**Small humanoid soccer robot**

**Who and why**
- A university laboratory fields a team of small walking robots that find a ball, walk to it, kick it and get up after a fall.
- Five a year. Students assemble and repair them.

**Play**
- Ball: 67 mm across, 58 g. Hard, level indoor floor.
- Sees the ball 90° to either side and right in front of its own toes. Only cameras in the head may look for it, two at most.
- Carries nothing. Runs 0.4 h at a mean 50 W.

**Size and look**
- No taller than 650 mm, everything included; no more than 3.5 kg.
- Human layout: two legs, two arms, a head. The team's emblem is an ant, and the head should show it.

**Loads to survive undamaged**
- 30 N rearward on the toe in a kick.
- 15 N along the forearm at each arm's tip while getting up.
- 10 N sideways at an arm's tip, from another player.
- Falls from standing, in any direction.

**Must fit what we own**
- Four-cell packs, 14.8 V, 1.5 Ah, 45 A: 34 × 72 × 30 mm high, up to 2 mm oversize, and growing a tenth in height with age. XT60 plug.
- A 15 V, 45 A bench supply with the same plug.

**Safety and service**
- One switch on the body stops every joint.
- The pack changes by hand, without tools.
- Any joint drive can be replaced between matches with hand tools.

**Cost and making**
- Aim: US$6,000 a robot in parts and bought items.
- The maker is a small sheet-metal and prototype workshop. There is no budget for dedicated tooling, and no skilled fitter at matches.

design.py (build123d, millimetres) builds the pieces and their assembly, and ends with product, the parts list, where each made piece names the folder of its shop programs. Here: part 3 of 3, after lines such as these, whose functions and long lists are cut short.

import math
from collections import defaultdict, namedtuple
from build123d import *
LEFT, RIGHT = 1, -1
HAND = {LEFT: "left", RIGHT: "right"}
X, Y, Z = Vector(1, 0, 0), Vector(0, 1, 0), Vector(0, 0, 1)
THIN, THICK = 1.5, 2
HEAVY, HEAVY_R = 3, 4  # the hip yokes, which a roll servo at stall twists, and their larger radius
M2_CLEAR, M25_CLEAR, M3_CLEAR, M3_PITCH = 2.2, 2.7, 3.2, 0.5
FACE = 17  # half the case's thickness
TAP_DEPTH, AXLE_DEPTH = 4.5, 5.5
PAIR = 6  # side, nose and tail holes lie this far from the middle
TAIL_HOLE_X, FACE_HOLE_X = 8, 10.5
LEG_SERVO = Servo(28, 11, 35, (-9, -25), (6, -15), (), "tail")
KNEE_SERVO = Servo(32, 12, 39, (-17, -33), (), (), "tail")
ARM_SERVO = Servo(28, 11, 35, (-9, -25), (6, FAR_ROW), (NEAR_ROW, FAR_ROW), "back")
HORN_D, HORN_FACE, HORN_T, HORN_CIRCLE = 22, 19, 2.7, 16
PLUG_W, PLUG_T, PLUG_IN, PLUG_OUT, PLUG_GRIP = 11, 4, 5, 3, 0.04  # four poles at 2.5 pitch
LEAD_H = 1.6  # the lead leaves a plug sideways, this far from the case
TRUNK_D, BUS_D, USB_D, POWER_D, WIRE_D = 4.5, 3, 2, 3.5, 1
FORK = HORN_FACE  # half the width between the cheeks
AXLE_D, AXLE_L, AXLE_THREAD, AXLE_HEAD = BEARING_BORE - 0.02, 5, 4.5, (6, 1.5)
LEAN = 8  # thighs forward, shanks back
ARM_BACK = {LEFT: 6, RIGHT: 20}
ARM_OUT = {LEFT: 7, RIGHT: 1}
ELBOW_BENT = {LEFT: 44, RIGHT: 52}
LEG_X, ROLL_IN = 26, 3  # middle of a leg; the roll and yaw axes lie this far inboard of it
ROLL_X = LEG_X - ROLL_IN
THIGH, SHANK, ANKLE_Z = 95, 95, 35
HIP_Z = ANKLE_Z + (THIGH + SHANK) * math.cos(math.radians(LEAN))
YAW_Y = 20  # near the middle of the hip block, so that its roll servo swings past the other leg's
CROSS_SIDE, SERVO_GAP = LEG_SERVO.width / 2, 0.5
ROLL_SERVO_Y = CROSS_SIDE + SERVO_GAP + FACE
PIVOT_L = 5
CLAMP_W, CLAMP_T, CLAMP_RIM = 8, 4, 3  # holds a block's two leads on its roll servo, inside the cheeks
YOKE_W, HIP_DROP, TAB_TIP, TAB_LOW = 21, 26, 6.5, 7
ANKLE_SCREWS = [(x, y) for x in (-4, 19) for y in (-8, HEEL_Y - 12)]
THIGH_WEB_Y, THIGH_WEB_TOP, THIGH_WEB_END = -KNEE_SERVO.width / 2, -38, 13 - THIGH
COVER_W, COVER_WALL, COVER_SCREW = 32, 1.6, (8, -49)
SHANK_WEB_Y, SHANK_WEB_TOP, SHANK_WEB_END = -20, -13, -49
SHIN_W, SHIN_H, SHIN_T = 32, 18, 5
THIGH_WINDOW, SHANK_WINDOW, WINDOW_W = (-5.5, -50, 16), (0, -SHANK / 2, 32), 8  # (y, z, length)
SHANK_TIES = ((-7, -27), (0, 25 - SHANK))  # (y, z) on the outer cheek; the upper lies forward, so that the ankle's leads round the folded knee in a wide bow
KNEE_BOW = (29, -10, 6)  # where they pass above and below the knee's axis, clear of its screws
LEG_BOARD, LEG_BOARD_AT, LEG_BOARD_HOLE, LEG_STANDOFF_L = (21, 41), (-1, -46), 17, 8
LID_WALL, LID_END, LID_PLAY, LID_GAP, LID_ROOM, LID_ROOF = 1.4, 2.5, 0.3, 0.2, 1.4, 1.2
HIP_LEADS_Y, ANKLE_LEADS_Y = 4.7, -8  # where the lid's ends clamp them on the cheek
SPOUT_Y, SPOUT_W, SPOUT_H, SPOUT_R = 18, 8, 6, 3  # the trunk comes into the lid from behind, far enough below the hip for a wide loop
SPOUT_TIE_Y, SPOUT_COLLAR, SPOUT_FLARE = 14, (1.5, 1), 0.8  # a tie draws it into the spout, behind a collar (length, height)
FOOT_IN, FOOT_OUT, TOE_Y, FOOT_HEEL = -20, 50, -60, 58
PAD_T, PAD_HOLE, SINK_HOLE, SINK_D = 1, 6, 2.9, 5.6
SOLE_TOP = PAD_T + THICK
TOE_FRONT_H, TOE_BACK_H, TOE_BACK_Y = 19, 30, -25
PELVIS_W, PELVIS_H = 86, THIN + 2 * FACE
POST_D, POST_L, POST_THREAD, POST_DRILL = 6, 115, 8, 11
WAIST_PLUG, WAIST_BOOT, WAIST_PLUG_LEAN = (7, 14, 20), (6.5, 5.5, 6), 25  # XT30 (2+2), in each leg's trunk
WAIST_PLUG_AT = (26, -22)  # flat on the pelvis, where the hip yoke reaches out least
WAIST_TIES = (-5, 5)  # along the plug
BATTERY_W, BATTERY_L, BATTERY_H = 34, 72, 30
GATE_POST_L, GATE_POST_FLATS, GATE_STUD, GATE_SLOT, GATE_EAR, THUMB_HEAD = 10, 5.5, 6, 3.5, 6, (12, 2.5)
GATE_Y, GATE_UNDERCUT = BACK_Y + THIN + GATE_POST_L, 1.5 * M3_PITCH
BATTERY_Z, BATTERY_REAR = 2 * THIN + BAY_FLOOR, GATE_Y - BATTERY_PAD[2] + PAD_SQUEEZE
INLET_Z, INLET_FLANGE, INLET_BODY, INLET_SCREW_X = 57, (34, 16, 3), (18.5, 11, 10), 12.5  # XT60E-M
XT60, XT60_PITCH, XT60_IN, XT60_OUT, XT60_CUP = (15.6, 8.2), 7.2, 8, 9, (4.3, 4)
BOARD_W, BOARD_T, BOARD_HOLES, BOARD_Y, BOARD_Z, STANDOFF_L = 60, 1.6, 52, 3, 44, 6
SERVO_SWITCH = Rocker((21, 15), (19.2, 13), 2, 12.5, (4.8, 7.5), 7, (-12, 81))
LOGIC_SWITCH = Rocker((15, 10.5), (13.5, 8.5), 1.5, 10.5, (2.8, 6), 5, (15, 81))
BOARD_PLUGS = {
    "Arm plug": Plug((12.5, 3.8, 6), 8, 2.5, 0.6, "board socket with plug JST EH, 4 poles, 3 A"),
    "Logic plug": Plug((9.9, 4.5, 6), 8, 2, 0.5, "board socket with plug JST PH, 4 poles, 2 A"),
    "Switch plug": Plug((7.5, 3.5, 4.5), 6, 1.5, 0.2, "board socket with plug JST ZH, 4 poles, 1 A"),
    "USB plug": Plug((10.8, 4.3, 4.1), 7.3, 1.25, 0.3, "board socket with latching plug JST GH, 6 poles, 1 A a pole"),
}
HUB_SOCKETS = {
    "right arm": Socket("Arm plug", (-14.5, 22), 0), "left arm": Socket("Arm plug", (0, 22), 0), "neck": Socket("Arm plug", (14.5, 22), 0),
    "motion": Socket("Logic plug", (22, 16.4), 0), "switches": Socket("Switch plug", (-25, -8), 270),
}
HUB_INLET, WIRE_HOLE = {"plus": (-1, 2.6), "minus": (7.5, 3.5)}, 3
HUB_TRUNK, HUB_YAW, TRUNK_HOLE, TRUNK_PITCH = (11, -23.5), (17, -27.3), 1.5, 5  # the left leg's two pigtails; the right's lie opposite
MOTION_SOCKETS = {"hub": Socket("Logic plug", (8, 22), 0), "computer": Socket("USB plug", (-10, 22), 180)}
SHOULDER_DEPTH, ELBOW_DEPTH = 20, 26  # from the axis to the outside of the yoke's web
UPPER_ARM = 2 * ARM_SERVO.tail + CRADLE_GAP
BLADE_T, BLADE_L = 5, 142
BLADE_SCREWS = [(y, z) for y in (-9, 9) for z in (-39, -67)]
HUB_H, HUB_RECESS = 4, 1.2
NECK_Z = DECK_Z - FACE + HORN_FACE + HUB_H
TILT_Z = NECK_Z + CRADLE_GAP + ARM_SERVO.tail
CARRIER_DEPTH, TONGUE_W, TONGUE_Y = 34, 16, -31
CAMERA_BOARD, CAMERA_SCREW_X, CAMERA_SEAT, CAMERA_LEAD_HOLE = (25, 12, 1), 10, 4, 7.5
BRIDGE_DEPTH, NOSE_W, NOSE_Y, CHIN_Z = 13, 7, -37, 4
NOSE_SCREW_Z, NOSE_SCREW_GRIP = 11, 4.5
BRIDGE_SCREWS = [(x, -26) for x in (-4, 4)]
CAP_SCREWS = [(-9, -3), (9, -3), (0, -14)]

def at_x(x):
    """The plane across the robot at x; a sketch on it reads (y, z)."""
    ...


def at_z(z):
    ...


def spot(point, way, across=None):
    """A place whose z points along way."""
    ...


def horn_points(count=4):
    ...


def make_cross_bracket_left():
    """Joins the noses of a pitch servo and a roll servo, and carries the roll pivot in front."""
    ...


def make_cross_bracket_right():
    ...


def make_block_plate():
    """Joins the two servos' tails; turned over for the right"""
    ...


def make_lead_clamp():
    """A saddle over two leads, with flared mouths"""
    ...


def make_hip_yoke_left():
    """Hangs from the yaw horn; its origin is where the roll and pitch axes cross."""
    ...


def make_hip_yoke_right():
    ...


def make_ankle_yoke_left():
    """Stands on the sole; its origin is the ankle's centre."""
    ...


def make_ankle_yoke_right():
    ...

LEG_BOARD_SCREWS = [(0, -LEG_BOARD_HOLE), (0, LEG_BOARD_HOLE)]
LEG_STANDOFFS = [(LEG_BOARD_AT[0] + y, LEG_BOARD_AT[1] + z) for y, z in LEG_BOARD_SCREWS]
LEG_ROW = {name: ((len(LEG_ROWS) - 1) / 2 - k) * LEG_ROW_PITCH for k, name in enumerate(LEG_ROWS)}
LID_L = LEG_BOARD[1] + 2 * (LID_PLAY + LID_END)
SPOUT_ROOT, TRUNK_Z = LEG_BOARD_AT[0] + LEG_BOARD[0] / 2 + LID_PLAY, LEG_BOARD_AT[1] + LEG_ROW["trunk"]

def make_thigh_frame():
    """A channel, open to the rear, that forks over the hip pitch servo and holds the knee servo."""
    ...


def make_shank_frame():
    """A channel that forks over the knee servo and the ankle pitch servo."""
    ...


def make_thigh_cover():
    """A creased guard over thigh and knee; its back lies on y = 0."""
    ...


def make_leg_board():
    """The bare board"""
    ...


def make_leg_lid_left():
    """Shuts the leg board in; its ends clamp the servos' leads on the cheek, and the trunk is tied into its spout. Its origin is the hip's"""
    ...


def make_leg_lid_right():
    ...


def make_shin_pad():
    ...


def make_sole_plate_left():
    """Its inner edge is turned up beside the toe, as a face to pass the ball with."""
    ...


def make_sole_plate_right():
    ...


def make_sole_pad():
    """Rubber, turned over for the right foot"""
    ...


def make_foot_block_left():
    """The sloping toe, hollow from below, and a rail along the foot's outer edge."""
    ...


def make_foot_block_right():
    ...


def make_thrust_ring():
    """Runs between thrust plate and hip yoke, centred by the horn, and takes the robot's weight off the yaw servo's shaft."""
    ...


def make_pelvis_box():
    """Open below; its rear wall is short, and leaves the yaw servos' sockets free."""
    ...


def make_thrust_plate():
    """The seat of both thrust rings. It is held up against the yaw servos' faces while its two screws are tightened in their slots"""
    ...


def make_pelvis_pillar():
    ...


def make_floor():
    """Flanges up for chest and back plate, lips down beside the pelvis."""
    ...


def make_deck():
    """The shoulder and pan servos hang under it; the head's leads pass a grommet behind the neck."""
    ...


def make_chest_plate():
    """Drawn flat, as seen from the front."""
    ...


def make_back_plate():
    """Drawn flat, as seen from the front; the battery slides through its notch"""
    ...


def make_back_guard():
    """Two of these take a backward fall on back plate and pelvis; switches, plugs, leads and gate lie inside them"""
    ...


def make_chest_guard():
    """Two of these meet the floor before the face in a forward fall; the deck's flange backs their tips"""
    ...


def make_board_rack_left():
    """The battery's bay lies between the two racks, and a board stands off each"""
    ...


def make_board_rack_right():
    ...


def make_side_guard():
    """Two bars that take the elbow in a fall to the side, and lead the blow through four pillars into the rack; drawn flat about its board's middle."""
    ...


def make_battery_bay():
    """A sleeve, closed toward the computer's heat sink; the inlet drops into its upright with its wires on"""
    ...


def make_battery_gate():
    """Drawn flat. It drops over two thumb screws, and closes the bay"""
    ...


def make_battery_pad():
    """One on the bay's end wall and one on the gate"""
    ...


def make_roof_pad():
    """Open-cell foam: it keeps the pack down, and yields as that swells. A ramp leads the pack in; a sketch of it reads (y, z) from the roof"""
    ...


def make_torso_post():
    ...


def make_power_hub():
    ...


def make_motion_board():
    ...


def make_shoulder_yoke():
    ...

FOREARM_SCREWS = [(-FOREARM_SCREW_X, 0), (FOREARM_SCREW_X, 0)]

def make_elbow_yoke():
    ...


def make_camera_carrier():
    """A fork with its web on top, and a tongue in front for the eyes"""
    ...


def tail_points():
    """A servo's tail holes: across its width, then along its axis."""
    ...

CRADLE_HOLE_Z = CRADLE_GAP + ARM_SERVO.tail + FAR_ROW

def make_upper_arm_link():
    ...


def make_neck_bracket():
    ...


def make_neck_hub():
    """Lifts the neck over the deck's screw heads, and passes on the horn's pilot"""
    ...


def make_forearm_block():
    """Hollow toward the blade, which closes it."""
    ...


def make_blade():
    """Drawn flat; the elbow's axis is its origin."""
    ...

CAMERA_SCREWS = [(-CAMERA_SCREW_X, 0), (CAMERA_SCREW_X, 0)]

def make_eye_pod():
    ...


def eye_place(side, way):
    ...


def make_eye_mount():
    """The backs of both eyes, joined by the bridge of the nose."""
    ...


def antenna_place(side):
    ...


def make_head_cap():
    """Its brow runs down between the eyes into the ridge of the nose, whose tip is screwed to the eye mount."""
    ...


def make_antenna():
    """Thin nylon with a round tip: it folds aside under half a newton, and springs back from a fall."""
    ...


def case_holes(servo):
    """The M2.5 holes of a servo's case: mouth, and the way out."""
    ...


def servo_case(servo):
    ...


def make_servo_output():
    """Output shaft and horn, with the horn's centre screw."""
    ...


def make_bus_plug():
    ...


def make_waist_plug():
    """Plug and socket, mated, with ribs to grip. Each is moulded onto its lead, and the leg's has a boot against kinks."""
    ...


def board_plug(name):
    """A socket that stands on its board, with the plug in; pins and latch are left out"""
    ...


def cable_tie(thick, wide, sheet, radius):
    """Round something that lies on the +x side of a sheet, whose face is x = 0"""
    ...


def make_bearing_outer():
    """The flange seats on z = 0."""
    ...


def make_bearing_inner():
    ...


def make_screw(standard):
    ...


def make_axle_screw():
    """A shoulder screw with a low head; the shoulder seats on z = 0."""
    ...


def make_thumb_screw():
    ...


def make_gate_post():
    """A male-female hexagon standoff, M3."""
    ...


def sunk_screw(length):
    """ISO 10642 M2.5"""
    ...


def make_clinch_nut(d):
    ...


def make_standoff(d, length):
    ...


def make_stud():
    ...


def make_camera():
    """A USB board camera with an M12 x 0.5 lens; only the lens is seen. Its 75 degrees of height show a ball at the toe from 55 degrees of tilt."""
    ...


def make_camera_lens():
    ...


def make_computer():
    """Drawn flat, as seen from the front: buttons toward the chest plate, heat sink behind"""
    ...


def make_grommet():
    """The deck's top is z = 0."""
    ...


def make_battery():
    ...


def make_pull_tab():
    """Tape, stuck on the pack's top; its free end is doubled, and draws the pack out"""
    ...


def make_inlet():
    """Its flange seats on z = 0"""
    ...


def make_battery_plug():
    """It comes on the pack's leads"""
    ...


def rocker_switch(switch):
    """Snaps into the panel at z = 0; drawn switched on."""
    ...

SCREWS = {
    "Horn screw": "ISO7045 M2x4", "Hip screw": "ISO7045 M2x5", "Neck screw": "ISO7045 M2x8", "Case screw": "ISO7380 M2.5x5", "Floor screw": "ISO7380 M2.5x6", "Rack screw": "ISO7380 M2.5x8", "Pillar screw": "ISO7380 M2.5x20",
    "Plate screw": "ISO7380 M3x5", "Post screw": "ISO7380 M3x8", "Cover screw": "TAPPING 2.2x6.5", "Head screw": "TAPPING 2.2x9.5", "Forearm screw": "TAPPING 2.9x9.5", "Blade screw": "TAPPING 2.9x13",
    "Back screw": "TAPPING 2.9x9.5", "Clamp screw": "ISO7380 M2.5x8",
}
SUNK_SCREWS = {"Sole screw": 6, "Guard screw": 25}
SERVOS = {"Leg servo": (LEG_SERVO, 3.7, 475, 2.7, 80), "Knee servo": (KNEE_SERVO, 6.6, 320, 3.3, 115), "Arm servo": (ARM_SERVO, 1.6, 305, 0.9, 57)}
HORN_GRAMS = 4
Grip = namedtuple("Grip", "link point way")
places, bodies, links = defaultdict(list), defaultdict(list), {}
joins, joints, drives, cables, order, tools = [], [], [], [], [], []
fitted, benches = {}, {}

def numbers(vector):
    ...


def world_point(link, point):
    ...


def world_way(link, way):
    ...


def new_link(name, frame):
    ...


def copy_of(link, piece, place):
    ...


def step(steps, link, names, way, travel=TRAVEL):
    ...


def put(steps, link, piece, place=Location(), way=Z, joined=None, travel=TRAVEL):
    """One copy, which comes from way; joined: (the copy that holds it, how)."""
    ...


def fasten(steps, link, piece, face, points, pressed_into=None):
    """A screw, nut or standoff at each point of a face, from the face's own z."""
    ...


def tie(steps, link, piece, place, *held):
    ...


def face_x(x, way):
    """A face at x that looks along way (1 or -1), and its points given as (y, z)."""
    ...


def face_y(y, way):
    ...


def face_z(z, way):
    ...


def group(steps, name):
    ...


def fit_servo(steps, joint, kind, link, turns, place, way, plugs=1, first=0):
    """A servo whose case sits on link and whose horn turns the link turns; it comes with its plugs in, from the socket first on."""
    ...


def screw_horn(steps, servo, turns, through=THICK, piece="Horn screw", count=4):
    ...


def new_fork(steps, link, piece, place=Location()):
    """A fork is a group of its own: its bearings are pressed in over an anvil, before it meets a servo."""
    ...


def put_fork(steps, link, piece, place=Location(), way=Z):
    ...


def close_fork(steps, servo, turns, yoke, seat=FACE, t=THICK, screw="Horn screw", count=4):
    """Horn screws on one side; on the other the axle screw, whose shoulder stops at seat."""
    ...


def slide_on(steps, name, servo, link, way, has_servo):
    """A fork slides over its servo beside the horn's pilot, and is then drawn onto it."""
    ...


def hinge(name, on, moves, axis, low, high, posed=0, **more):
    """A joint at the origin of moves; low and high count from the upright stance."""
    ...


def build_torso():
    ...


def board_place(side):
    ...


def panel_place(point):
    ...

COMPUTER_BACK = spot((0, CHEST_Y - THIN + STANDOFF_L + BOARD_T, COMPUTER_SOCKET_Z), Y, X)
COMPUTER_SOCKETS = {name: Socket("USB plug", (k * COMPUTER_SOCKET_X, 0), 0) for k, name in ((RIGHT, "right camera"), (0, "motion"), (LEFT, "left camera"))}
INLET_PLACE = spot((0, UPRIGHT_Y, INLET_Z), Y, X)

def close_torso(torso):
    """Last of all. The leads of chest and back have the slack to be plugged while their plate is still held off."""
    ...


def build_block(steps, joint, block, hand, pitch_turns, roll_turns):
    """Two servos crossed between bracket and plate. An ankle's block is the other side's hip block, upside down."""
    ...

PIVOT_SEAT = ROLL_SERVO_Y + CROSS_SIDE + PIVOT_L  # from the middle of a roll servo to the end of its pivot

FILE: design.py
def build_leg(torso, side):
    name = HAND[side]
    hip = links[f"{name} hip"]
    hip_block = new_link(f"{name} hip block", Pos(side * LEG_X, 0, HIP_Z))
    thigh = new_link(f"{name} thigh", hip_block.frame * Rot(-LEAN, 0, 0))
    shank = new_link(f"{name} shank", thigh.frame * Pos(0, 0, -THIGH) * Rot(2 * LEAN, 0, 0))
    ankle_block = new_link(f"{name} ankle block", Pos(side * LEG_X, 0, ANKLE_Z) * Rot(0, 180, 0))
    foot = new_link(f"{name} foot", Pos(side * ROLL_X, 0, ANKLE_Z))
    # The feet stand close: a leg turns fully in a stride, hip and ankle roll fully with the legs apart, and a knee folds fully in a squat.
    other = HAND[-side]
    hinge(f"{name} hip yaw", torso, hip, side * Z, -15, 45, after={f"{other} hip pitch": -30, f"{other} knee": 30})
    hinge(f"{name} hip roll", hip, hip_block._replace(frame=Pos(side * ROLL_X, 0, HIP_Z)), -side * Y, -10, 45, after={f"{other} hip roll": 20})
    hinge(f"{name} hip pitch", hip_block, thigh, -X, -30, 100, LEAN)
    hinge(f"{name} knee", thigh, shank, X, 0, 130, 2 * LEAN, after={f"{name} hip pitch": 57, f"{name} ankle pitch": 52})
    hinge(f"{name} ankle pitch", shank, ankle_block, X, -60, 60, LEAN)
    hinge(f"{name} ankle roll", ankle_block, foot, side * Y, -30, 30, after={f"{name} hip roll": 25})

    put(order, hip, "Thrust ring", Pos(0, 0, HIP_DROP + HEAVY), -Z)
    hip_yoke = put_fork(order, hip, f"Hip yoke {name}", Pos(0, -YAW_Y, 0), -Z)
    screw_horn(order, fitted[f"{name} hip yaw"], hip, HEAVY, "Hip screw")

    leg = group(order, f"{name} leg")
    hip_pitch, hip_roll = build_block(leg, f"{name} hip", hip_block, side, thigh, hip)
    step(leg, hip_block, [f"@{hip_block.name}"], Z)

    steps = group(leg, thigh.name)
    thigh_frame = put_fork(steps, thigh, "Thigh frame")
    fasten(benches[thigh_frame], thigh, "Leg standoff", *face_x(side * FORK, side)(LEG_STANDOFFS), thigh_frame)
    knee = fit_servo(steps, f"{name} knee", "Knee servo", thigh, shank, spot((0, 0, -THIGH), side * X, -side * Y), Y, 2)
    fasten(steps, thigh, "Case screw", *face_y(THIGH_WEB_Y - THICK, -1)([(x, -THIGH - row) for x in (-PAIR, PAIR) for row in KNEE_SERVO.side_rows]))
    put(steps, thigh, "Thigh cover", Pos(0, THIGH_WEB_Y - THICK, 0), -Y)
    fasten(steps, thigh, "Cover screw", *face_y(THIGH_WEB_Y, 1)([(s * COVER_SCREW[0], COVER_SCREW[1]) for s in (-1, 1)]))
    board = spot((side * (FORK + LEG_STANDOFF_L), *LEG_BOARD_AT), side * X, side * Y)
    put(steps, thigh, "Leg board", board, side * X)  # it comes on its leads; the knee's two are plugged while it is held off
    lid = put(steps, thigh, f"Leg lid {name}", way=side * X)
    fasten(steps, thigh, "Clamp screw", board * Pos(0, 0, BOARD_T + LID_ROOM), LEG_BOARD_SCREWS)
    tie(steps, thigh, "Trunk tie", spot((side * (FORK + THICK), SPOUT_TIE_Y, TRUNK_Z), -side * Y, side * X), lid)
    slide_on(leg, f"@{thigh.name}", hip_pitch, thigh, -Z, False)
    close_fork(leg, hip_pitch, thigh, thigh_frame)

    shank_frame, pressed = new_fork(leg, shank, "Shank frame")
    slide_on(leg, pressed, knee, shank, -Z, False)
    close_fork(leg, knee, shank, shank_frame, count=8)
    put(leg, shank, "Shin pad", spot((0, SHANK_WEB_Y - THICK, SHANK_WEB_TOP - SHIN_H / 2), -Y, X), -Y, (shank_frame, "glue"))

    ankle_pitch, ankle_roll = build_block(leg, f"{name} ankle", ankle_block, -side, shank, foot)
    slide_on(leg, f"@{ankle_block.name}", ankle_pitch, ankle_block, Z, True)
    close_fork(leg, ankle_pitch, shank, shank_frame)
    for y, z in SHANK_TIES:
        tie(leg, shank, "Cable tie", Pos(side * (FORK + THICK), y, z) * Rot(0, 90 - side * 90, 0), shank_frame)

    steps, ground = group(leg, foot.name), Pos(0, 0, -ANKLE_Z)
    ankle_yoke = put_fork(steps, foot, f"Ankle yoke {name}")
    screws = [(side * x, y) for x, y in ANKLE_SCREWS]
    fasten(steps, foot, "Sole nut", at_z(SOLE_TOP + THICK - ANKLE_Z), screws, ankle_yoke)
    sole = put(steps, foot, f"Sole plate {name}", ground, -Z)
    fasten(steps, foot, "Sole screw", *face_z(PAD_T - ANKLE_Z, -1)(screws))
    put(steps, foot, "Sole pad", ground if side == LEFT else ground * Pos(0, 0, PAD_T) * Rot(0, 180, 0), -Z, (sole, "glue"))
    slide_on(leg, f"@{foot.name}", ankle_roll, foot, -Z, False)
    close_fork(leg, ankle_roll, foot, ankle_yoke, PIVOT_SEAT)
    put(leg, foot, f"Foot block {name}", ground, -Y, (sole, "glue"), 125)

    slide_on(order, f"@{name} leg", hip_roll, hip_block, side * X, True)
    close_fork(order, hip_roll, hip, hip_yoke, PIVOT_SEAT, HEAVY, "Hip screw")


CRADLE_SCREWS = [(y, CRADLE_HOLE_Z) for y in (-FACE_HOLE_X, FACE_HOLE_X)]

def build_arm(torso, side):
    name = HAND[side]
    shoulder = links[f"{name} shoulder"]
    upper = new_link(f"{name} upper arm", shoulder.frame * Rot(0, -side * ARM_OUT[side], 0))
    forearm = new_link(f"{name} forearm", upper.frame * Pos(0, 0, -UPPER_ARM) * Rot(-ELBOW_BENT[side], 0, 0))
    hinge(f"{name} shoulder pitch", torso, shoulder, -X, -140, 140, -ARM_BACK[side])
    hinge(f"{name} shoulder roll", shoulder, upper, -side * Y, 0, 100, ARM_OUT[side])
    hinge(f"{name} elbow", upper, forearm, -X, 0, 120, ELBOW_BENT[side])

    shoulder_yoke = put_fork(order, shoulder, "Shoulder yoke", spot((0, 0, 0), side * X, Y), side * X)
    screw_horn(order, fitted[f"{name} shoulder pitch"], shoulder)

    arm = group(order, f"{name} arm")
    roll = fit_servo(arm, f"{name} shoulder roll", "Arm servo", upper, shoulder, spot((0, 0, 0), -Y, X), Z, 2)
    put(arm, upper, "Upper arm link", spot((0, 0, -ARM_SERVO.tail), -Z, X), -Z)
    fasten(arm, upper, "Case screw", *face_z(-ARM_SERVO.tail - THIN, -1)(tail_points()))
    elbow = fit_servo(arm, f"{name} elbow", "Arm servo", upper, forearm, spot((0, 0, -UPPER_ARM), -side * X, side * Y), -Z)
    for s in (-1, 1):
        fasten(arm, upper, "Case screw", *face_x(s * (FACE + THIN), s)([(y, -ARM_SERVO.tail - z) for y, z in CRADLE_SCREWS]))

    steps = group(arm, forearm.name)
    elbow_yoke = put_fork(steps, forearm, "Elbow yoke")
    put(steps, forearm, "Forearm block", Rot(0, 0, 90 - side * 90), -Z)
    fasten(steps, forearm, "Forearm screw", at_z(THICK - ELBOW_DEPTH), FOREARM_SCREWS)
    slide_on(arm, f"@{forearm.name}", elbow, forearm, -Z, False)
    close_fork(arm, elbow, forearm, elbow_yoke)
    blade_x = side * (FORK + THICK - BLADE_T / 2)
    blade = put(arm, forearm, "Blade", Location(at_x(blade_x - BLADE_T / 2)), side * X)
    fasten(arm, forearm, "Blade screw", *face_x(blade_x + side * BLADE_T / 2, side)(BLADE_SCREWS))
    tools.append({"on": blade, "at": world_point(forearm, (blade_x, 0, -BLADE_L)), "payload_kg": 0})

    slide_on(order, f"@{name} arm", roll, shoulder, side * X, True)
    close_fork(order, roll, shoulder, shoulder_yoke)


def build_head(torso):
    neck = links["neck"]
    head = new_link("head", torso.frame * Pos(0, 0, TILT_Z))
    hinge("neck pan", torso, neck, Z, -90, 90)
    hinge("neck tilt", neck, head, X, -30, 70)

    put(order, neck, "Neck hub", Pos(0, 0, -HUB_H))
    put(order, neck, "Neck bracket")
    screw_horn(order, fitted["neck pan"], neck, HUB_H + THIN, "Neck screw")
    tilt = fit_servo(order, "neck tilt", "Arm servo", neck, head, spot((0, 0, TILT_Z - NECK_Z), X, Y), Z)
    for s in (-1, 1):
        fasten(order, neck, "Case screw", *face_x(s * (FACE + THIN), s)(CRADLE_SCREWS))

    steps = group(order, "head")
    put(steps, head, "Eye mount")
    for side in (LEFT, RIGHT):
        eye = eye_place(side, -Y)
        camera = [copy_of(head, "Camera", eye), copy_of(head, "Camera lens", eye)]
        step(steps, head, camera, -Y)
        joins.append([camera[1], camera[0], "glue"])  # the front glass comes cemented in its barrel
        put(steps, head, "Eye pod", eye, -Y)
        fasten(steps, head, "Head screw", eye_place(side, Y) * Pos(0, 0, CAMERA_SEAT), CAMERA_SCREWS)
    carrier = put_fork(steps, head, "Camera carrier", way=Y)
    fasten(steps, head, "Cover screw", at_z(CARRIER_DEPTH), BRIDGE_SCREWS)
    cap = put(steps, head, "Head cap")
    fasten(steps, head, "Head screw", *face_z(CARRIER_DEPTH - THICK, -1)(CAP_SCREWS))
    fasten(steps, head, "Head screw", *face_y(NOSE_Y - NOSE_SCREW_GRIP, -1)([(0, NOSE_SCREW_Z)]))
    for side in (LEFT, RIGHT):
        put(steps, head, "Antenna", antenna_place(side), Plane(antenna_place(side)).z_dir, (cap, "glue"))
    slide_on(order, "@head", tilt, head, Z, False)
    close_fork(order, tilt, head, carrier)


def lead(d, finish, start, *way):
    """A cable from a terminal, by way of (link, point, ...) runs, to a terminal. A terminal is (link, point, the way out of it); a grip is (link, point, the way through it)."""
    *runs, end = way
    stops = [start, *[stop for part in runs for stop in ([part] if isinstance(part, Grip) else [(part[0], point, None) for point in part[1:]])], (*end[:2], -end[2])]
    points = [Vector(world_point(link, point)) for link, point, _ in stops]
    through = []
    for k, (link, _, way) in enumerate(stops):
        way = ((points[k + 1] - points[k]).normalized() + (points[k] - points[k - 1]).normalized()).normalized() if way is None else world_way(link, way)
        through.append([link.name, numbers(points[k]), numbers(way)])
    cables.append({"d": d, "finish": finish, "through": through})


def terminal(link, place, way=1):
    return link, place.position, Plane(place).z_dir * way


def plug(joint, k, way):
    """Where the lead leaves a servo's plug, sideways along way."""
    socket = Plane(fitted[joint].sockets[k])
    across = PLUG_W if abs(socket.x_dir.dot(way)) > 0.5 else PLUG_T
    return fitted[joint].link, socket.origin + socket.z_dir * LEAD_H + way * across / 2, way


def header(face, socket, pole=0):
    """Where a lead leaves the top of a plug on a board."""
    kind, place = BOARD_PLUGS[socket.piece], face * Pos(*socket.at) * Rot(0, 0, socket.turn)
    return terminal(links["torso"], place * Pos(pole * kind.pitch, 0, kind.high))


def hub(name, pole=0):
    return header(board_place(RIGHT) * Pos(0, 0, BOARD_T), HUB_SOCKETS[name], pole)


def motion(name):
    return header(board_place(LEFT) * Pos(0, 0, BOARD_T), MOTION_SOCKETS[name])


def computer(name):
    return header(COMPUTER_BACK, COMPUTER_SOCKETS[name])


def run(link, side, *points):
    """Points given for the left side."""
    return links[link], *[(side * x, y, z) for x, y, z in points]


RED, BLACK_LEAD, WHITE, YELLOW = "#a01c20 rubber", "black rubber", "white rubber", "#d0a020 rubber"


def wire_leg(side):
    """Only the trunk crosses hip yaw and roll. Every lead is gripped on both sides of a joint, and passes it in a loop outside the cheek; the trunk's hangs behind the thigh."""
    name, out = HAND[side], side * X
    hip, block, thigh, shank, ankle = (f"{name} {link}" for link in ("hip", "hip block", "thigh", "shank", "ankle block"))
    torso, (thick, _, long), cheek = links["torso"], WAIST_PLUG, FORK + THICK
    waist = Pos(side * (PELVIS_W + thick) / 2, *WAIST_PLUG_AT) * Rot(-WAIST_PLUG_LEAN, 0, 0)
    waist_plug = put(order, torso, "Waist plug", waist, out)
    for along in WAIST_TIES:  # one round each half, so that they cannot work apart
        tie(order, torso, "Waist tie", waist * Pos(-side * thick / 2, 0, along) * Rot(0, 90 - side * 90, 0), waist_plug, "Pelvis box-1")

    def pigtail(at, d):
        """It lies on the hub, and leaves its wire holes downward."""
        return terminal(torso, board_place(RIGHT) * spot((side * at[0], at[1], BOARD_T + d / 2), -Y))

    def on_board(row, y, way, d=BUS_D):
        return links[thigh], (side * (FORK + LEG_STANDOFF_L - d / 2), y, LEG_BOARD_AT[1] + LEG_ROW[row]), way

    def in_lid(end, y, way):
        return Grip(links[thigh], (side * (cheek + BUS_D / 2), y, LEG_BOARD_AT[1] + end * (LID_L - LID_END) / 2), way)

    def in_ties(beside):
        return [Grip(links[shank], (side * (cheek + BUS_D / 2), y + beside, z), -Z) for y, z in SHANK_TIES]

    def over_knee(beside):
        x, y, z = KNEE_BOW
        return run(thigh, side, (x, y + beside, z - THIGH)), run(shank, side, (x, y + beside, -z))

    def in_clamp(link, hand, y):
        """Both ends of it."""
        return [Grip(links[link], (hand * (CROSS_SIDE - ROLL_IN + BUS_D / 2), ROLL_SERVO_Y + y, LEG_SERVO.side_rows[0] + end * CLAMP_W / 2), -Z) for end in (1, -1)]

    in_spout = Grip(links[thigh], (side * (cheek + TRUNK_D / 2), SPOUT_Y - SPOUT_FLARE, TRUNK_Z), -Y)
    fore, aft = -BUS_D / 2, BUS_D / 2
    to_roll = [(15, 40, -30), (10, 44, -36)]
    trunk = {
        RIGHT: [(-31, 15, 20), (-46, 29, 4), (-48, 31, -3)],
        LEFT: [(-30, -14, 10), (-21, -27, 5), (9, -31, 6), (31, -18, 7), (37, 10, 9), (41, 26, 10), (49, 32, 2)],  # in front of the battery's bay
    }
    yaw = {
        RIGHT: [(-30, 21, 16), (-43, 33, 6), (-49, 44, -8), (-44, 54, -25)],
        LEFT: [(-30, -17, 15), (-28, -24, 12), (-12, -32, 9), (22, -28, 11), (29, -16, 11), (33, 20, 7), (44, 37, 6), (50, 45, -8), (44, 54, -25)],
    }
    lead(TRUNK_D, RED, pigtail(HUB_TRUNK, TRUNK_D), run("torso", LEFT, *trunk[side]), terminal(torso, waist * Pos(0, 0, long / 2)))
    lead(BUS_D, RED, pigtail(HUB_YAW, BUS_D), run("torso", LEFT, *yaw[side]), plug(f"{name} hip yaw", 0, out))
    lead(
        TRUNK_D, BLACK_LEAD, terminal(torso, waist * Pos(0, 0, -long / 2 - WAIST_BOOT[2]), -1), run("torso", side, (49, 17, -46)), run(hip, side, (39, 3, 4)),
        run(block, side, (36, 43, -15)), run(thigh, side, (35, 49, -25), (29, 40, -39)), in_spout, on_board("trunk", LEG_BOARD_AT[0], Y, TRUNK_D),
    )
    lead(
        BUS_D, RED, on_board("hip pitch", HIP_LEADS_Y + aft, Z), in_lid(1, HIP_LEADS_Y + aft, Z), run(thigh, side, (26, 0, -3)), run(block, side, (25, 6, 6), (17, 21, 9)),
        *in_clamp(block, side, fore), plug(f"{name} hip pitch", 0, Y),
    )
    lead(
        BUS_D, RED, on_board("hip roll", HIP_LEADS_Y + fore, Z), in_lid(1, HIP_LEADS_Y + fore, Z), run(thigh, side, (29, -3, -5)), run(block, side, (28, 8, 3), (16, 29, 7)),
        *in_clamp(block, side, aft), run(block, side, *to_roll), plug(f"{name} hip roll", 0, out),
    )
    lead(BUS_D, RED, on_board("knee front", THIGH_WINDOW[0], -Z - out), plug(f"{name} knee", 1, out))
    lead(BUS_D, RED, on_board("knee rear", THIGH_WINDOW[0], -out), run(thigh, side, (3, -9, -41), (-6, -3, -44), (-4, 5, -50)), plug(f"{name} knee", 0, -out))
    lead(
        BUS_D, RED, on_board("ankle pitch", ANKLE_LEADS_Y + aft, -Z), in_lid(-1, ANKLE_LEADS_Y + aft, -Z), *over_knee(aft), *in_ties(aft),
        run(shank, side, (26, 2, -83)), run(ankle, -side, (25, 8, 10), (17, 21, 12)), *in_clamp(ankle, -side, fore), plug(f"{name} ankle pitch", 0, Y),
    )
    lead(
        BUS_D, RED, on_board("ankle roll", ANKLE_LEADS_Y + fore, -Z), in_lid(-1, ANKLE_LEADS_Y + fore, -Z), *over_knee(fore), *in_ties(fore),
        run(shank, side, (28, -2, -84)), run(ankle, -side, (30, 11, 6), (22, 25, 8)), *in_clamp(ankle, -side, aft), run(ankle, -side, *to_roll), plug(f"{name} ankle roll", 0, -out),
    )


def wire_arm(side):
    name, upper = HAND[side], f"{HAND[side]} upper arm"
    over = {
        RIGHT: [(-44, 17, 70), (-46, 19, 80), (-39, 23, 86), (-22, 25, 81), (-15, 24, 84)],
        LEFT: [(-42, 4, 69), (-45, 5, 77), (-41, 7, 84), (-31, 10, 86), (-12, 13, 80), (6, 23, 79)],
    }
    lead(BUS_D, WHITE, hub(f"{name} arm"), run("torso", LEFT, *over[side]), plug(f"{name} shoulder pitch", 1, -Z))
    under = run("torso", side, (8, 37, 100), (16, 35, 87), (33, 30, 84), (46, 33, 80))
    lead(BUS_D, WHITE, plug(f"{name} shoulder pitch", 0, Y), under, run(upper, side, (-10, 43, -45), (-4, 40, -65), (-3, 22, -65), (-6, 20, -39)), plug(f"{name} shoulder roll", 1, -Z))
    lead(BUS_D, BLACK_LEAD, plug(f"{name} shoulder roll", 0, -Z), run(upper, side, (8, 23, -38), (13, 23, -46), (17, 19, -50)), plug(f"{name} elbow", 0, Y))


def wire_head():
    head = links["head"]
    lead(BUS_D, WHITE, hub("neck"), run("torso", LEFT, (-46, -15, 74), (-40, -22, 85), (-20, -23, 82)), plug("neck pan", 1, -X))
    lead(BUS_D, BLACK_LEAD, plug("neck pan", 0, Y), run("torso", LEFT, (5, -6, 80), (2, 15, 83), (1, 25, 97), (3, 30, 116), (0, 42, 138), (-14, 45, 147)), run("neck", LEFT, (-24, 34, 23)), plug("neck tilt", 0, Y))
    for side in (LEFT, RIGHT):
        camera = terminal(head, eye_place(side, -Y) * Pos(0, 0, -3.5), -1)
        behind = run("head", side, (25, -16, 19), (24, 2, 15), (21, 36, 6))
        inside = run("torso", side, (6, 48, 143), (1, 34, 119), (5, 27, 96), (10, 17, 78), (9, 3, 66), (8, -5, 53), (11, -14, 47), (14, -21, 52), (14, -21, 65))  # with a service loop
        lead(USB_D, BLACK_LEAD, camera, behind, inside, computer(f"{HAND[side]} camera"))


def wire_torso():
    torso = links["torso"]
    lead(USB_D, YELLOW, hub("motion"), run("torso", LEFT, (-36, -19, 63), (-33, -18, 72), (-23, -13, 79), (-3, -2, 77), (9, 2, 78), (23, 4, 80), (41, 7, 75)), motion("hub"))
    lead(USB_D, YELLOW, motion("computer"), run("torso", LEFT, (41, -10, 77), (26, -10, 82), (16, -4, 72), (14, 0, 60), (9, -1, 52), (1, -7, 48), (-3, -14, 53), (-1, -21, 65)), computer("motion"))  # with a service loop
    for pole, side, finish in (("plus", RIGHT, "red rubber"), ("minus", LEFT, BLACK_LEAD)):
        contact = INLET_PLACE * Pos(side * XT60_PITCH / 2, 0, 0)
        pack = (torso, (side * BATTERY_W / 4, BATTERY_REAR - 3, BATTERY_Z + BATTERY_H), Z)
        lead(POWER_D, finish, pack, run("torso", side, (5, 53, 52)), terminal(torso, contact * Pos(0, 0, INLET_FLANGE[2] + XT60_OUT)))
        lead(POWER_D, finish, terminal(torso, contact * Pos(0, 0, -INLET_BODY[2] - XT60_CUP[1]), -1), terminal(torso, board_place(RIGHT) * Pos(*HUB_INLET[pole]), -1))
    # The switches' four wires pass behind the post to one plug, and come away with the back plate
    harness = [
        (LOGIC_SWITCH, 0, [(9, 29, 75), (1, 37, 71), (-6, 41, 71), (-30, 45, 69), (-38, 36, 54), (-38, 30, 43)]),
        (LOGIC_SWITCH, 1, [(5, 28, 78), (-4, 34, 74), (-12, 42, 73), (-30, 46, 72), (-39, 36, 56), (-40, 31, 44)]),
        (SERVO_SWITCH, 0, [(-12, 25, 74), (-15, 36, 72), (-18, 40, 72), (-31, 47, 70), (-39, 38, 55), (-40, 31, 41)]),
        (SERVO_SWITCH, 1, [(-16, 25, 76), (-15, 33, 72), (-21, 41, 73), (-33, 43, 71), (-40, 38, 57), (-41, 32, 41)]),
    ]
    for pole, (switch, tag, way) in enumerate(harness):
        start = terminal(torso, panel_place(switch.at) * Pos(tag * switch.tab_pitch, 0, -switch.depth - switch.tab[1]), -1)
        lead(WIRE_D, BLACK_LEAD, start, run("torso", LEFT, *way), hub("switches", pole - 1.5))


def build():
    torso = build_torso()
    for side in (LEFT, RIGHT):
        build_leg(torso, side)
        build_arm(torso, side)
        wire_leg(side)
        wire_arm(side)
    build_head(torso)
    close_torso(torso)
    wire_head()
    wire_torso()


def leg_pose(side, hip, knee, ankle, yaw):
    return {f"{HAND[side]} {joint}": angle for joint, angle in (("hip pitch", hip), ("knee", knee), ("ankle pitch", ankle), ("hip yaw", yaw))}


def arm_pose(side, pitch, roll, elbow):
    return {f"{HAND[side]} {joint}": angle for joint, angle in (("shoulder pitch", pitch), ("shoulder roll", roll), ("elbow", elbow))}


def sway(angle):
    """Both legs lean, the soles stay level, and the body goes over the left foot."""
    return {f"{HAND[side]} {joint} roll": -side * angle for side in HAND for joint in ("hip", "ankle")}


def placed(name, piece):
    return [place * piece for place in places[name]]


def made(name, material, finish, **more):
    return {"folder": name.lower().replace(" ", "_"), "material": material, "finish": finish, **more}


def tapped(d, pitch, mouth, way, depth):
    return {"male": False, "d": d, "pitch": pitch, "from": numbers(mouth), "to": numbers(Vector(mouth) - way * depth)}


def stud(length, undercut=0):
    """An M3 thread that hangs from z = 0."""
    return {**tapped(3, M3_PITCH, (0, 0, -undercut), Z, length - undercut), "male": True}


def servo_pieces(kind):
    servo, torque, _, amps, grams = SERVOS[kind]
    sold_as = f"RS-485 bus servo {servo.nose + servo.tail} x {servo.width} x {2 * FACE}, 14.8 V, {torque} N m, {amps} A at stall, with overload and over-temperature cut-off"
    # The case's threads are brass inserts, drawn as one with it
    case_threads = [tapped(2.5, 0.45, *hole, TAP_DEPTH) for hole in case_holes(servo)] + [tapped(3, 0.5, (0, 0, -FACE), -Z, AXLE_DEPTH)]
    horn_threads = [tapped(2, 0.4, (x, y, HORN_FACE), Z, HORN_T) for x, y in horn_points(8)]
    return {
        f"{kind} case": {"bought": sold_as, "material": "PA6-GF30", "finish": "black plastic", "grams": grams - HORN_GRAMS, "threads": case_threads},
        f"{kind} output": {"bought": sold_as, "material": "aluminium", "finish": "aluminium", "grams": HORN_GRAMS, "threads": horn_threads},
    }


if __name__ == "__main__":
    build()
    servo_output = make_servo_output()
    assembly = Compound(children=[
        *placed("Pelvis box", make_pelvis_box()),  # Pelvis box
        *placed("Pelvis pillar", make_pelvis_pillar()),  # Pelvis pillar
        *placed("Thrust plate", make_thrust_plate()),  # Thrust plate
        *placed("Floor", make_floor()),  # Floor
        *placed("Deck", make_deck()),  # Deck
        *placed("Chest plate", make_chest_plate()),  # Chest plate
        *placed("Back plate", make_back_plate()),  # Back plate
        *placed("Back guard", make_back_guard()),  # Back guard
        *placed("Chest guard", make_chest_guard()),  # Chest guard
        *placed("Board rack left", make_board_rack_left()),  # Board rack left
        *placed("Board rack right", make_board_rack_right()),  # Board rack right
        *placed("Battery bay", make_battery_bay()),  # Battery bay
        *placed("Battery gate", make_battery_gate()),  # Battery gate
        *placed("Battery pad", make_battery_pad()),  # Battery pad
        *placed("Roof pad", make_roof_pad()),  # Roof pad
        *placed("Torso post", make_torso_post()),  # Torso post
        *placed("Side guard", make_side_guard()),  # Side guard
        *placed("Guard pillar", make_pelvis_pillar()),  # Guard pillar
        *placed("Power hub", make_power_hub()),  # Power hub
        *placed("Motion board", make_motion_board()),  # Motion board
        *placed("Thrust ring", make_thrust_ring()),  # Thrust ring
        *placed("Hip yoke left", make_hip_yoke_left()),  # Hip yoke left
        *placed("Hip yoke right", make_hip_yoke_right()),  # Hip yoke right
        *placed("Cross bracket left", make_cross_bracket_left()),  # Cross bracket left
        *placed("Cross bracket right", make_cross_bracket_right()),  # Cross bracket right
        *placed("Block plate", make_block_plate()),  # Block plate
        *placed("Thigh frame", make_thigh_frame()),  # Thigh frame
        *placed("Thigh cover", make_thigh_cover()),  # Thigh cover
        *placed("Leg board", make_leg_board()),  # Leg board
        *placed("Leg lid left", make_leg_lid_left()),  # Leg lid left
        *placed("Leg lid right", make_leg_lid_right()),  # Leg lid right
        *placed("Lead clamp", make_lead_clamp()),  # Lead clamp
        *placed("Shank frame", make_shank_frame()),  # Shank frame
        *placed("Shin pad", make_shin_pad()),  # Shin pad
        *placed("Ankle yoke left", make_ankle_yoke_left()),  # Ankle yoke left
        *placed("Ankle yoke right", make_ankle_yoke_right()),  # Ankle yoke right
        *placed("Sole plate left", make_sole_plate_left()),  # Sole plate left
        *placed("Sole plate right", make_sole_plate_right()),  # Sole plate right
        *placed("Sole pad", make_sole_pad()),  # Sole pad
        *placed("Foot block left", make_foot_block_left()),  # Foot block left
        *placed("Foot block right", make_foot_block_right()),  # Foot block right
        *placed("Shoulder yoke", make_shoulder_yoke()),  # Shoulder yoke
        *placed("Upper arm link", make_upper_arm_link()),  # Upper arm link
        *placed("Elbow yoke", make_elbow_yoke()),  # Elbow yoke
        *placed("Forearm block", make_forearm_block()),  # Forearm block
        *placed("Blade", make_blade()),  # Blade
        *placed("Neck hub", make_neck_hub()),  # Neck hub
        *placed("Neck bracket", make_neck_bracket()),  # Neck bracket
        *placed("Camera carrier", make_camera_carrier()),  # Camera carrier
        *placed("Eye mount", make_eye_mount()),  # Eye mount
        *placed("Eye pod", make_eye_pod()),  # Eye pod
        *placed("Head cap", make_head_cap()),  # Head cap
        *placed("Antenna", make_antenna()),  # Antenna
        *placed("Leg servo case", servo_case(LEG_SERVO)),  # Leg servo case
        *placed("Leg servo output", servo_output),  # Leg servo output
        *placed("Knee servo case", servo_case(KNEE_SERVO)),  # Knee servo case
        *placed("Knee servo output", servo_output),  # Knee servo output
        *placed("Arm servo case", servo_case(ARM_SERVO)),  # Arm servo case
        *placed("Arm servo output", servo_output),  # Arm servo output
        *placed("Bus plug", make_bus_plug()),  # Bus plug
        *placed("Waist plug", make_waist_plug()),  # Waist plug
        *placed("Arm plug", board_plug("Arm plug")),  # Arm plug
        *placed("Logic plug", board_plug("Logic plug")),  # Logic plug
        *placed("Switch plug", board_plug("Switch plug")),  # Switch plug
        *placed("USB plug", board_plug("USB plug")),  # USB plug
        *placed("Cable tie", cable_tie(BUS_D, 2 * BUS_D, THICK, 1.4)),  # Cable tie
        *placed("Waist tie", cable_tie(*WAIST_PLUG[:2], THIN, 0)),  # Waist tie
        *placed("Trunk tie", cable_tie(SPOUT_H, SPOUT_W, 0, SPOUT_R)),  # Trunk tie
        *placed("Bearing outer ring", make_bearing_outer()),  # Bearing outer ring
        *placed("Bearing inner ring", make_bearing_inner()),  # Bearing inner ring
        *placed("Camera", make_camera()),  # Camera
        *placed("Camera lens", make_camera_lens()),  # Camera lens
        *placed("Computer", make_computer()),  # Computer
        *placed("Grommet", make_grommet()),  # Grommet
        *placed("Battery", make_battery()),  # Battery
        *placed("Pull tab", make_pull_tab()),  # Pull tab
        *placed("Battery plug", make_battery_plug()),  # Battery plug
        *placed("Inlet", make_inlet()),  # Inlet
        *placed("Servo switch", rocker_switch(SERVO_SWITCH)),  # Servo switch
        *placed("Logic switch", rocker_switch(LOGIC_SWITCH)),  # Logic switch
        *placed("Plate nut", make_clinch_nut(3)),  # Plate nut
        *placed("Thrust plate nut", make_clinch_nut(3)),  # Thrust plate nut
        *placed("Sole nut", make_clinch_nut(2.5)),  # Sole nut
        *placed("Board standoff", make_standoff(2.5, STANDOFF_L)),  # Board standoff
        *placed("Leg standoff", make_standoff(2.5, LEG_STANDOFF_L)),  # Leg standoff
        *placed("Roll pivot", make_standoff(3, PIVOT_L)),  # Roll pivot
        *placed("Post stud", make_stud()),  # Post stud
        *placed("Gate post", make_gate_post()),  # Gate post
        *placed("Thumb screw", make_thumb_screw()),  # Thumb screw
        *placed("Axle screw", make_axle_screw()),  # Axle screw
        *placed("Sole screw", sunk_screw(SUNK_SCREWS["Sole screw"])),  # Sole screw
        *placed("Guard screw", sunk_screw(SUNK_SCREWS["Guard screw"])),  # Guard screw
        *placed("Horn screw", make_screw(SCREWS["Horn screw"])),  # Horn screw
        *placed("Hip screw", make_screw(SCREWS["Hip screw"])),  # Hip screw
        *placed("Neck screw", make_screw(SCREWS["Neck screw"])),  # Neck screw
        *placed("Case screw", make_screw(SCREWS["Case screw"])),  # Case screw
        *placed("Floor screw", make_screw(SCREWS["Floor screw"])),  # Floor screw
        *placed("Rack screw", make_screw(SCREWS["Rack screw"])),  # Rack screw
        *placed("Pillar screw", make_screw(SCREWS["Pillar screw"])),  # Pillar screw
        *placed("Plate screw", make_screw(SCREWS["Plate screw"])),  # Plate screw
        *placed("Post screw", make_screw(SCREWS["Post screw"])),  # Post screw
        *placed("Cover screw", make_screw(SCREWS["Cover screw"])),  # Cover screw
        *placed("Head screw", make_screw(SCREWS["Head screw"])),  # Head screw
        *placed("Forearm screw", make_screw(SCREWS["Forearm screw"])),  # Forearm screw
        *placed("Blade screw", make_screw(SCREWS["Blade screw"])),  # Blade screw
        *placed("Back screw", make_screw(SCREWS["Back screw"])),  # Back screw
        *placed("Clamp screw", make_screw(SCREWS["Clamp screw"])),  # Clamp screw
    ])

    SHEET = "aluminium 5052-H32"
    BRIGHT = [
        "Floor", "Deck", "Chest plate", "Back plate", "Battery gate", "Side guard", "Block plate", "Thigh frame", "Shank frame", "Upper arm link", "Elbow yoke",
        *[f"{name} {hand}" for name in ("Board rack", "Hip yoke", "Cross bracket", "Ankle yoke", "Sole plate") for hand in HAND.values()],
    ]
    BLACK = ["Pelvis box", "Shoulder yoke", "Neck bracket", "Camera carrier"]
    PRINTED = ["Thigh cover", "Foot block left", "Foot block right", "Forearm block", "Eye mount", "Eye pod", "Battery bay", "Back guard", "Chest guard", "Leg lid left", "Leg lid right", "Lead clamp", "Antenna"]  # sintered, in dark powder
    BEARING = "flanged ball bearing MF84ZZ, 4 x 8 x 3"
    CAMERA = "USB board camera 640 x 480, 5 V 0.5 W, 2.1 mm M12 lens, view 100 x 75 degrees"

    product = {
        "name": "Humanoid soccer robot",
        "yearly": 5,
        "pieces": {
            **{name: made(name, SHEET, "aluminium") for name in BRIGHT},
            **{name: made(name, SHEET, "black anodised") for name in BLACK},
            **{name: made(name, "PA12", "black plastic") for name in PRINTED},
            "Head cap": made("Head cap", "PA12", "#171c26 plastic"),
            "Blade": made("Blade", "acetal (POM)", "black plastic"),
            "Thrust ring": made("Thrust ring", "acetal (POM)", "black plastic"),
            "Shin pad": made("Shin pad", "foam", "black foam"),
            "Battery pad": made("Battery pad", "foam", "black foam"),
            "Roof pad": made("Roof pad", "foam", "black foam"),
            "Sole pad": made("Sole pad", "rubber", "black rubber"),
            "Thrust plate": made("Thrust plate", "stainless steel 304", "stainless steel"),
            "Pelvis pillar": made("Pelvis pillar", "aluminium 6061-T6", "aluminium"),
            "Guard pillar": made("Pelvis pillar", "aluminium 6061-T6", "aluminium"),
            "Neck hub": made("Neck hub", "aluminium 6061-T6", "black anodised"),
            "Torso post": made("Torso post", "aluminium 6061-T6", "aluminium", threads=[tapped(3, 0.5, (0, 0, z), way, POST_THREAD) for z, way in ((0, -Z), (POST_L, Z))]),
            "Power hub": made("Power hub", "FR4", "#30343c plastic"),
            "Motion board": made("Motion board", "FR4", "#30343c plastic"),
            "Leg board": made("Leg board", "FR4", "#30343c plastic"),
            **servo_pieces("Leg servo"),
            **servo_pieces("Knee servo"),
            **servo_pieces("Arm servo"),
            "Bus plug": {"bought": "keyed angled plug with lead clamp, 4 poles, 2.5 mm pitch, 3 A", "material": "PA6", "finish": "white plastic", "grams": 0.5},
            "Waist plug": {"bought": "in-line plug and socket XT30 (2+2), moulded on their leads, 15 A, 30 A peak", "material": "PA6", "finish": "#c81e24 plastic", "grams": 4},
            **{name: {"bought": kind.sold_as, "material": "PA6", "finish": "white plastic", "grams": kind.grams} for name, kind in BOARD_PLUGS.items()},
            **{name: {"bought": "cable tie 2.5 x 100, nylon, 80 N", "material": "PA6", "finish": "black plastic", "grams": 0.3, "flexible": True} for name in ("Cable tie", "Waist tie", "Trunk tie")},
            "Bearing outer ring": {"bought": BEARING, "material": "steel", "finish": "steel", "grams": 0.45},
            "Bearing inner ring": {"bought": BEARING, "material": "steel", "finish": "steel", "grams": 0.2},
            "Camera": {"bought": CAMERA, "material": "ABS", "finish": "black plastic", "grams": 7},
            "Camera lens": {"bought": CAMERA, "material": "glass", "finish": "clear", "grams": 0.2},
            "Computer": {"bought": "single-board computer 44 x 64 with radio and heat sink, 5 V 4 W", "material": "FR4", "finish": "dark grey plastic", "grams": 45},
            "Grommet": {"bought": "rubber grommet for a 16 mm hole, 16 x 12, 1.5 mm panel", "material": "rubber", "finish": "black rubber", "grams": 1.4, "flexible": True},

            "Battery": {"bought": "lithium polymer battery pack 4S 14.8 V 1.5 Ah 30C with protection board and thermistor", "material": "lithium polymer", "finish": "#22262c plastic", "grams": 165},
            "Pull tab": {"bought": "self-adhesive filament tape, 10 wide", "material": "PET", "finish": "white plastic", "grams": 0.2, "flexible": True},
            "Battery plug": {"bought": "plug XT60, 30 A, 60 A peak", "material": "PA6", "finish": "#e0b020 plastic", "grams": 4},
            "Inlet": {"bought": "panel socket XT60E-M, 30 A, 60 A peak", "material": "PA6", "finish": "#e0b020 plastic", "grams": 6},
            "Servo switch": {"bought": "rectangular rocker switch 21 x 15, cut-out 19.2 x 13, 1-pole, 6 A", "material": "PA6", "finish": "red plastic", "grams": 3.7},
            "Logic switch": {"bought": "rectangular rocker switch 15 x 10.5, cut-out 13.5 x 8.5, 1-pole, 3 A", "material": "PA6", "finish": "black plastic", "grams": 2},
            "Gate post": {
                "bought": "male-female hexagon standoff M3 x 10 + 6, 5.5 across flats, brass", "material": "brass", "finish": "brass", "grams": 2.23,
                "threads": [stud(GATE_STUD, GATE_UNDERCUT), tapped(3, M3_PITCH, (0, 0, GATE_POST_L), Z, GATE_STUD)],
            },
            "Thumb screw": {"bought": "knurled thumb screw M3 x 6, low, head 12 x 2.5", "material": "stainless steel 303", "finish": "stainless steel", "grams": 2.4, "threads": [stud(GATE_STUD)]},
            "Axle screw": {"bought": "low-head shoulder screw 4 x 5, M3", "material": "steel", "finish": "zinc steel", "grams": 1.1, "threads": [stud(AXLE_THREAD)]},
            "Plate nut": {"bought": "CLINCH M3"},
            # The grade for stainless sheet, to 90 HRB: the thrust plate is too hard for a carbon steel nut to clinch in
            "Thrust plate nut": {"bought": "CLINCH M3", "material": "stainless steel A286, precipitation-hardened", "finish": "stainless steel"},
            "Sole nut": {"bought": "CLINCH M2.5"},
            "Board standoff": {"bought": f"STANDOFF M2.5x{STANDOFF_L}"},
            "Leg standoff": {"bought": f"STANDOFF M2.5x{LEG_STANDOFF_L}"},
            "Roll pivot": {"bought": f"STANDOFF M3x{PIVOT_L}"},
            "Post stud": {"bought": "STUD M3x8"},
            **{name: {"bought": f"ISO10642 M2.5x{length}"} for name, length in SUNK_SCREWS.items()},
            **{name: {"bought": standard, "finish": "zinc steel"} for name, standard in SCREWS.items()},
        },
        "bodies": bodies,
        "joins": joins,
        "joints": joints,
        "drives": drives,
        "tools": tools,
        "balances": True,
        # Rails
        #   Supply, 14.8 V, 41 A with all twenty servos at stall: one XT60 inlet, and 2.5 mm2 wires to the hub. It takes the pack (45 A; charged outside the robot)
        #     or, in its place, the lead of a 15 V 45 A bench supply, so that neither can feed the other.
        #   Three servo rails, each through a fuse and a transistor on the hub: each leg 16.8 A at stall on 15 A, arms and neck 7.2 A on 10 A.
        #     The servo switch is the stop: it carries the transistors' gate current, and opened or unplugged it cuts all twenty drives.
        #   Logic rail, 5 V, 1.1 A of the converter's 2 A: through a resettable fuse and the logic switch. The motion board makes its own 3.3 V.
        # Drives: each servo holds its motor's driver and its angle sensor, and has no brake. Leads have four cores: 0 V, rail, RS-485 A and B.
        #   Legs: a trunk of 1 mm2 from the hub, by the waist plug, to the leg board. Every servo has a lead of its own, of 0.34 mm2, behind a slow 3 A fuse of its own:
        #     hip yaw on the hub; hip roll, hip pitch, knee and ankle on the leg board. A 3 A plug carries 2.7 A; the knee's 3.3 A has two leads.
        #     So the 15 A fuse guards only the trunk and its XT30 plug, and no current passes through a servo to the next.
        #   Each arm, white and to the elbow black, chained behind a 3 A fuse: shoulder pitch, shoulder roll, elbow; 2.7 A at stall
        #   Neck, white then black, chained behind a 3 A fuse: pan, tilt; 1.8 A at stall
        #   The fuses guard the wires against a short. A jammed servo lets go by its own overload and over-temperature cut-off.
        #   A TVS array at the motion board's socket guards the bus driver against discharges into the leads.
        # Sensors: gyros and accelerometers are on the motion board; each camera has a black USB lead to the computer.
        # Yellow leads take 5 V and the bus from the hub to the motion board, and 5 V and USB on to the computer. There is no fan.
        # Each lead of several cores is drawn as one round cable, and its plug at a camera is left out
        "cables": cables,
        "order": order,
        "show": [
            {"move": {"neck pan": -50, "neck tilt": 15}, "seconds": 0.5},
            {"move": {"neck pan": 45, "neck tilt": 30}, "seconds": 0.7},
            {"move": {"neck pan": 10, **sway(-7), **leg_pose(LEFT, 32, 58, 26, 10), **arm_pose(LEFT, -20, 10, 0), **arm_pose(RIGHT, 45, 16, 10)}, "seconds": 0.6},
            {"move": {**sway(0), **leg_pose(LEFT, 0, 0, 0, 0), **arm_pose(LEFT, 0, 10, 0), **arm_pose(RIGHT, 15, 16, 0)}, "seconds": 0.5},
            {"move": {"neck pan": -15, "neck tilt": 50, **sway(7), **arm_pose(LEFT, 0, 25, 10), **arm_pose(RIGHT, 30, 30, 10)}, "seconds": 0.4},
            {"move": {**leg_pose(RIGHT, -15, 62, 40, 6), **arm_pose(LEFT, -25, 30, -10), **arm_pose(RIGHT, 60, 30, 25)}, "seconds": 0.6},
            {"move": {"neck tilt": 30, **leg_pose(RIGHT, 55, 5, -30, 0), **arm_pose(LEFT, 55, 35, 30), **arm_pose(RIGHT, -25, 35, -20)}, "seconds": 0.3},
            {"move": {"neck pan": 0, "neck tilt": 5, **leg_pose(RIGHT, 25, 45, 20, 0)}, "seconds": 0.5},
            {"move": {**sway(0), **leg_pose(RIGHT, 0, 0, 0, 0), **arm_pose(LEFT, 0, 30, 0), **arm_pose(RIGHT, 15, 35, 0)}, "seconds": 0.5},
            {"move": {"neck tilt": -15, **arm_pose(LEFT, 135, 35, -30), **arm_pose(RIGHT, 149, 41, -38)}, "seconds": 0.7},
            {"move": {"neck tilt": 0, **arm_pose(LEFT, 0, 0, 0), **arm_pose(RIGHT, 0, 0, 0)}, "seconds": 0.8},
        ],
        "spec": {
            "grams": 3100,
            "volts": 14.8, "watts": 50, "run_hours": 0.4,
            "loads": [  # on the left; the right is its mirror image
                {"on": "Blade-1", "newtons": 15, "way": world_way(links["left forearm"], Z), "at": tools[0]["at"]},  # pushing itself up
                {"on": "Blade-1", "newtons": 10, "way": [1, 0, 0], "at": tools[0]["at"]},  # a knock from another player
                {"on": "Foot block left-1", "newtons": 30, "way": [0, 1, 0], "at": [LEG_X, TOE_Y, TOE_FRONT_H / 2]},  # a kick
            ],
        },
    }
